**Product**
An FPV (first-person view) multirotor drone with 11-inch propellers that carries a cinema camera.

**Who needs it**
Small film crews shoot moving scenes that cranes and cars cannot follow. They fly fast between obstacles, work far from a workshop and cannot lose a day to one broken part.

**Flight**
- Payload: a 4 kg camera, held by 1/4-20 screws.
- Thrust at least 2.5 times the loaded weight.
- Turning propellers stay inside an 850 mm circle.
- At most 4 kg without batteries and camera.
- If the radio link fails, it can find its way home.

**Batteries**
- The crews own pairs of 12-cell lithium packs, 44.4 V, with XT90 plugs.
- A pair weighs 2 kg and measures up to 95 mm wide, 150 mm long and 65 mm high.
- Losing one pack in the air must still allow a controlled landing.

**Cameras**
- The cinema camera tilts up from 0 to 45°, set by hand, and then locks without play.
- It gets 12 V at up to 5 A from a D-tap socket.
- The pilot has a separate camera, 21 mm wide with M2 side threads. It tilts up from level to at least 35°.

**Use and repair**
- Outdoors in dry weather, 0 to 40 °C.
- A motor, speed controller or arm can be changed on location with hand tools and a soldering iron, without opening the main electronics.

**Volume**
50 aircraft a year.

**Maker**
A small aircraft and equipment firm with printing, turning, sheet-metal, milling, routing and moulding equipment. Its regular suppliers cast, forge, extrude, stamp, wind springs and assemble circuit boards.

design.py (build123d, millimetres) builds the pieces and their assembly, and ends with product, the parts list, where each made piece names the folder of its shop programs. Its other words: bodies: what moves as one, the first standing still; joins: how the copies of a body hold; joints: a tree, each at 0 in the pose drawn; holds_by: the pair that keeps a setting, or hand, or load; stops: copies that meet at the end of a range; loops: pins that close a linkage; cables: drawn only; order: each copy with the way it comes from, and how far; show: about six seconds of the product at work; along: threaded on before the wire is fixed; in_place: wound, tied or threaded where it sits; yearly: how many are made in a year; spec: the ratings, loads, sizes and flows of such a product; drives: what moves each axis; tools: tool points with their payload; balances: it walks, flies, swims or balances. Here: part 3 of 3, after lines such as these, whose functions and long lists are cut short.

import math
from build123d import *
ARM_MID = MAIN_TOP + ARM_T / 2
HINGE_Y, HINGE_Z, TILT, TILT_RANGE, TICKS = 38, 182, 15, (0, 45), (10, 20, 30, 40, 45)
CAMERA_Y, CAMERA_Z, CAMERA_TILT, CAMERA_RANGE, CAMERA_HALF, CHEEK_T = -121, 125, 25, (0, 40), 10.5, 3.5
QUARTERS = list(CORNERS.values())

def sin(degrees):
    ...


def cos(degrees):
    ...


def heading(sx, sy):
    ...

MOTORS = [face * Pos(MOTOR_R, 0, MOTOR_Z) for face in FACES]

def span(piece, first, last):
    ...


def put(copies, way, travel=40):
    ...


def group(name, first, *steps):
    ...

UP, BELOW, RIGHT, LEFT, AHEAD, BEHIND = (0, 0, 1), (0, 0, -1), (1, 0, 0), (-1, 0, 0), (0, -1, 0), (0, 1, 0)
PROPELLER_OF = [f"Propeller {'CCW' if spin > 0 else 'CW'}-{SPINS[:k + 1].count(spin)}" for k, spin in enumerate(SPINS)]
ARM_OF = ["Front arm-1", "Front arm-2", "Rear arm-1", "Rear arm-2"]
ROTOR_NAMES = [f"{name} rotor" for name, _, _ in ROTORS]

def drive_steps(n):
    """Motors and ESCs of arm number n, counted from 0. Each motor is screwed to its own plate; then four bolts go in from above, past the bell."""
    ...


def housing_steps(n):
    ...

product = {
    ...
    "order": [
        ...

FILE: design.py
        put("Deck-1", UP), put(span("Cone washer", 1, 4), UP), put(span("Arm bolt", 1, 8) + span("Holder screw", 1, 2), UP),
        put(span("Dowel", 1, 8), UP),  # through the deck and down to their seats, before the bolts are drawn tight
        put(["Camera socket-1", *span("Socket contact", 1, 2)], UP), put("Socket screw-1", UP), put("Socket nut-1", BELOW),
        put(span("SMA jack", 1, 2), BELOW), put(span("SMA nut", 1, 2), UP),
        group("video", "Video cradle-1", put(span("Insert M2", 1, 4), UP), put("Video transmitter-1", UP), put(span("Transmitter screw", 1, 4), BELOW)),
        put("@video", BELOW), put(span("Cradle screw", 1, 4), UP), put("Receiver pad-1", BELOW), put("Receiver-1", BELOW),
        group("buzzer", "Buzzer bracket-1", put(span("Insert M3", 5, 6), UP), put("Buzzer-1", UP)),
        group("mast foot", "Mast foot-1", put("Insert M3-7", BELOW)),
        group("tail", "Tail plate-1", put("@mast foot", UP), put("Tail screw-7", BELOW), put("Foot screw-1", UP), put("Lock nut M3-9", BELOW),
              put("@buzzer", BELOW), put(span("Tail screw", 5, 6), UP)),
        put("@tail", UP), put("Tail plate screw-1", UP), put(span("Standoff", 1, 8), BELOW), put(span("Standoff screw", 1, 8), UP),
        group("tail wall", "Tail wall-1", put(span("Insert M3", 1, 4), BEHIND), put(span("Battery socket", 1, 2), BEHIND), put(span("Tail screw", 1, 4), BEHIND)),
        put(["Right cheek-1", "Left cheek-1"], BELOW),
        put("Control antenna-1", RIGHT, 180), put("Control antenna-2", LEFT, 180),
        put("GPS mast-1", UP),
        group("GPS", "GPS case-1", put(span("Case insert", 1, 4), UP), put(["GPS board-1", "GPS patch-1"], UP), put("GPS lid-1", UP), put(span("Lid screw", 1, 4), UP)),
        put("@GPS", UP), {"put": ["Mast tie-1"], "in_place": "tied"},
        *[step for n in range(4) for step in drive_steps(n)],
        # Each power board gets its leads while it lies loose, and their ends are clipped to 1 mm. The flight controller is plugged up on the open stack.
        group("controller", "Flight controller-1", put(span("Grommet", 1, 4), UP, 10)),
        group("boards", "Bottom plate-1", put(span("Press nut M4", 13, 16), UP), put("Camera converter-1", BELOW), put(span("Converter screw", 1, 2), UP),
              put(span("Stack screw", 1, 4) + span("Regulator screw", 1, 4), BELOW),
              put(span("Long spacer", 1, 4) + span("Short spacer", 1, 4), UP), put(["Power board-1", "Regulator board-1"], UP), put("Board separator-1", UP),
              put("Power board-2", UP), put(span("Thin spacer", 1, 4), UP), put(span("Stack nut", 1, 4), UP), put("@controller", UP), put(span("Lock nut M3", 1, 8), UP),
              put("@tail wall", UP), {"put": ["Lead tie-1"], "in_place": "tied"}),
        put("@boards", BELOW), put(span("Standoff screw", 9, 16), BELOW), {"put": ["Tail tie-1", "Window tie-1"], "in_place": "tied"},
        # The leads are soldered and plugged to the ESCs out on the open arms, which is also where one is changed.
        *[step for n in range(4) for step in housing_steps(n)],
        put("Pilot camera-1", AHEAD), put(span("Camera washer", 1, 2), RIGHT, 25), put(span("Camera washer", 3, 4), LEFT, 25),
        put(span("Camera screw", 1, 2), RIGHT, 25), put(span("Camera screw", 3, 4), LEFT, 25),
        group("cage", "Cage roof-1", put(span("Cage post", 1, 4), BELOW), put(span("Post screw", 1, 4), UP)),
        put(span("Cage spacer", 1, 4), BELOW), put("@cage", BELOW), put(span("Roof screw", 1, 4), BELOW),
        group("floor", "Cage floor-1", put("Battery pad-1", UP), put(span("Foot pad", 1, 4), BELOW, 10), *[put(f"Foot sleeve-{k + 1}", (cos(heading(*q)), sin(heading(*q)), 0)) for k, q in enumerate(QUARTERS)]),
        put("@floor", BELOW), put(span("Post screw", 5, 8), BELOW),
        # The rails are drawn tight last, through the plate's keyholes and notches, once the pivots have pulled them against it.
        put(span("Rail", 1, 2), UP), put(span("Rail washer", 1, 4), UP), put(span("Rail screw", 1, 4), UP),
        group("mount", "Payload plate-1", put(span("Strut", 1, 2), BELOW), put("Pivot sleeve-3", RIGHT), put("Pivot sleeve-4", LEFT),
              put("Pivot screw-3", RIGHT), put("Pivot screw-4", LEFT)),
        put("@mount", UP), put(["Pivot sleeve-1", "Clamp washer-1"], RIGHT, 20), put(["Pivot sleeve-2", "Clamp washer-2"], LEFT, 20),
        put(["Pivot screw-1", "Clamp screw-1"], RIGHT, 20), put(["Pivot screw-2", "Clamp screw-2"], LEFT, 20),
        put(span("Video antenna", 1, 2), UP, 20),
        put(PROPELLER_OF[::2], UP, 160),
        *[{"put": [name], "path": [[0, 0, -25], [150 * sx, 150 * sy, 0]]} for name, (sx, sy) in zip(PROPELLER_OF[1::2], QUARTERS)],
        *[put(span(piece, 1, 8)[k::2], way) for k, way in enumerate((UP, BELOW)) for piece in ("Propeller washer", "Propeller nut")],
    ],
    "show": [
        {"move": {"payload tilt": TILT_RANGE[1] - TILT, "camera tilt": CAMERA_RANGE[1] - CAMERA_TILT}, "seconds": 1},
        {"move": {"payload tilt": 0, "camera tilt": 0}, "seconds": 1},
        {"move": {name: 360 for name in ROTOR_NAMES}, "seconds": 1.2, "steady": True},
        {"move": {name: 2520 for name in ROTOR_NAMES}, "seconds": 3, "steady": True},
    ],
    "spec": {
        "grams": 3200,
        "volts": 44.4,
        "loads": [{"on": "Payload plate-1", "newtons": 120, "way": BELOW}] +  # 4 kg at full thrust
                 [{"on": ARM_OF[n], "newtons": 73, "way": UP, "at": [*MOTORS[2 * n].position][:2] + [ARM_MID]} for n in (1, 2)],  # full thrust, with 5% for cold air
    },
}
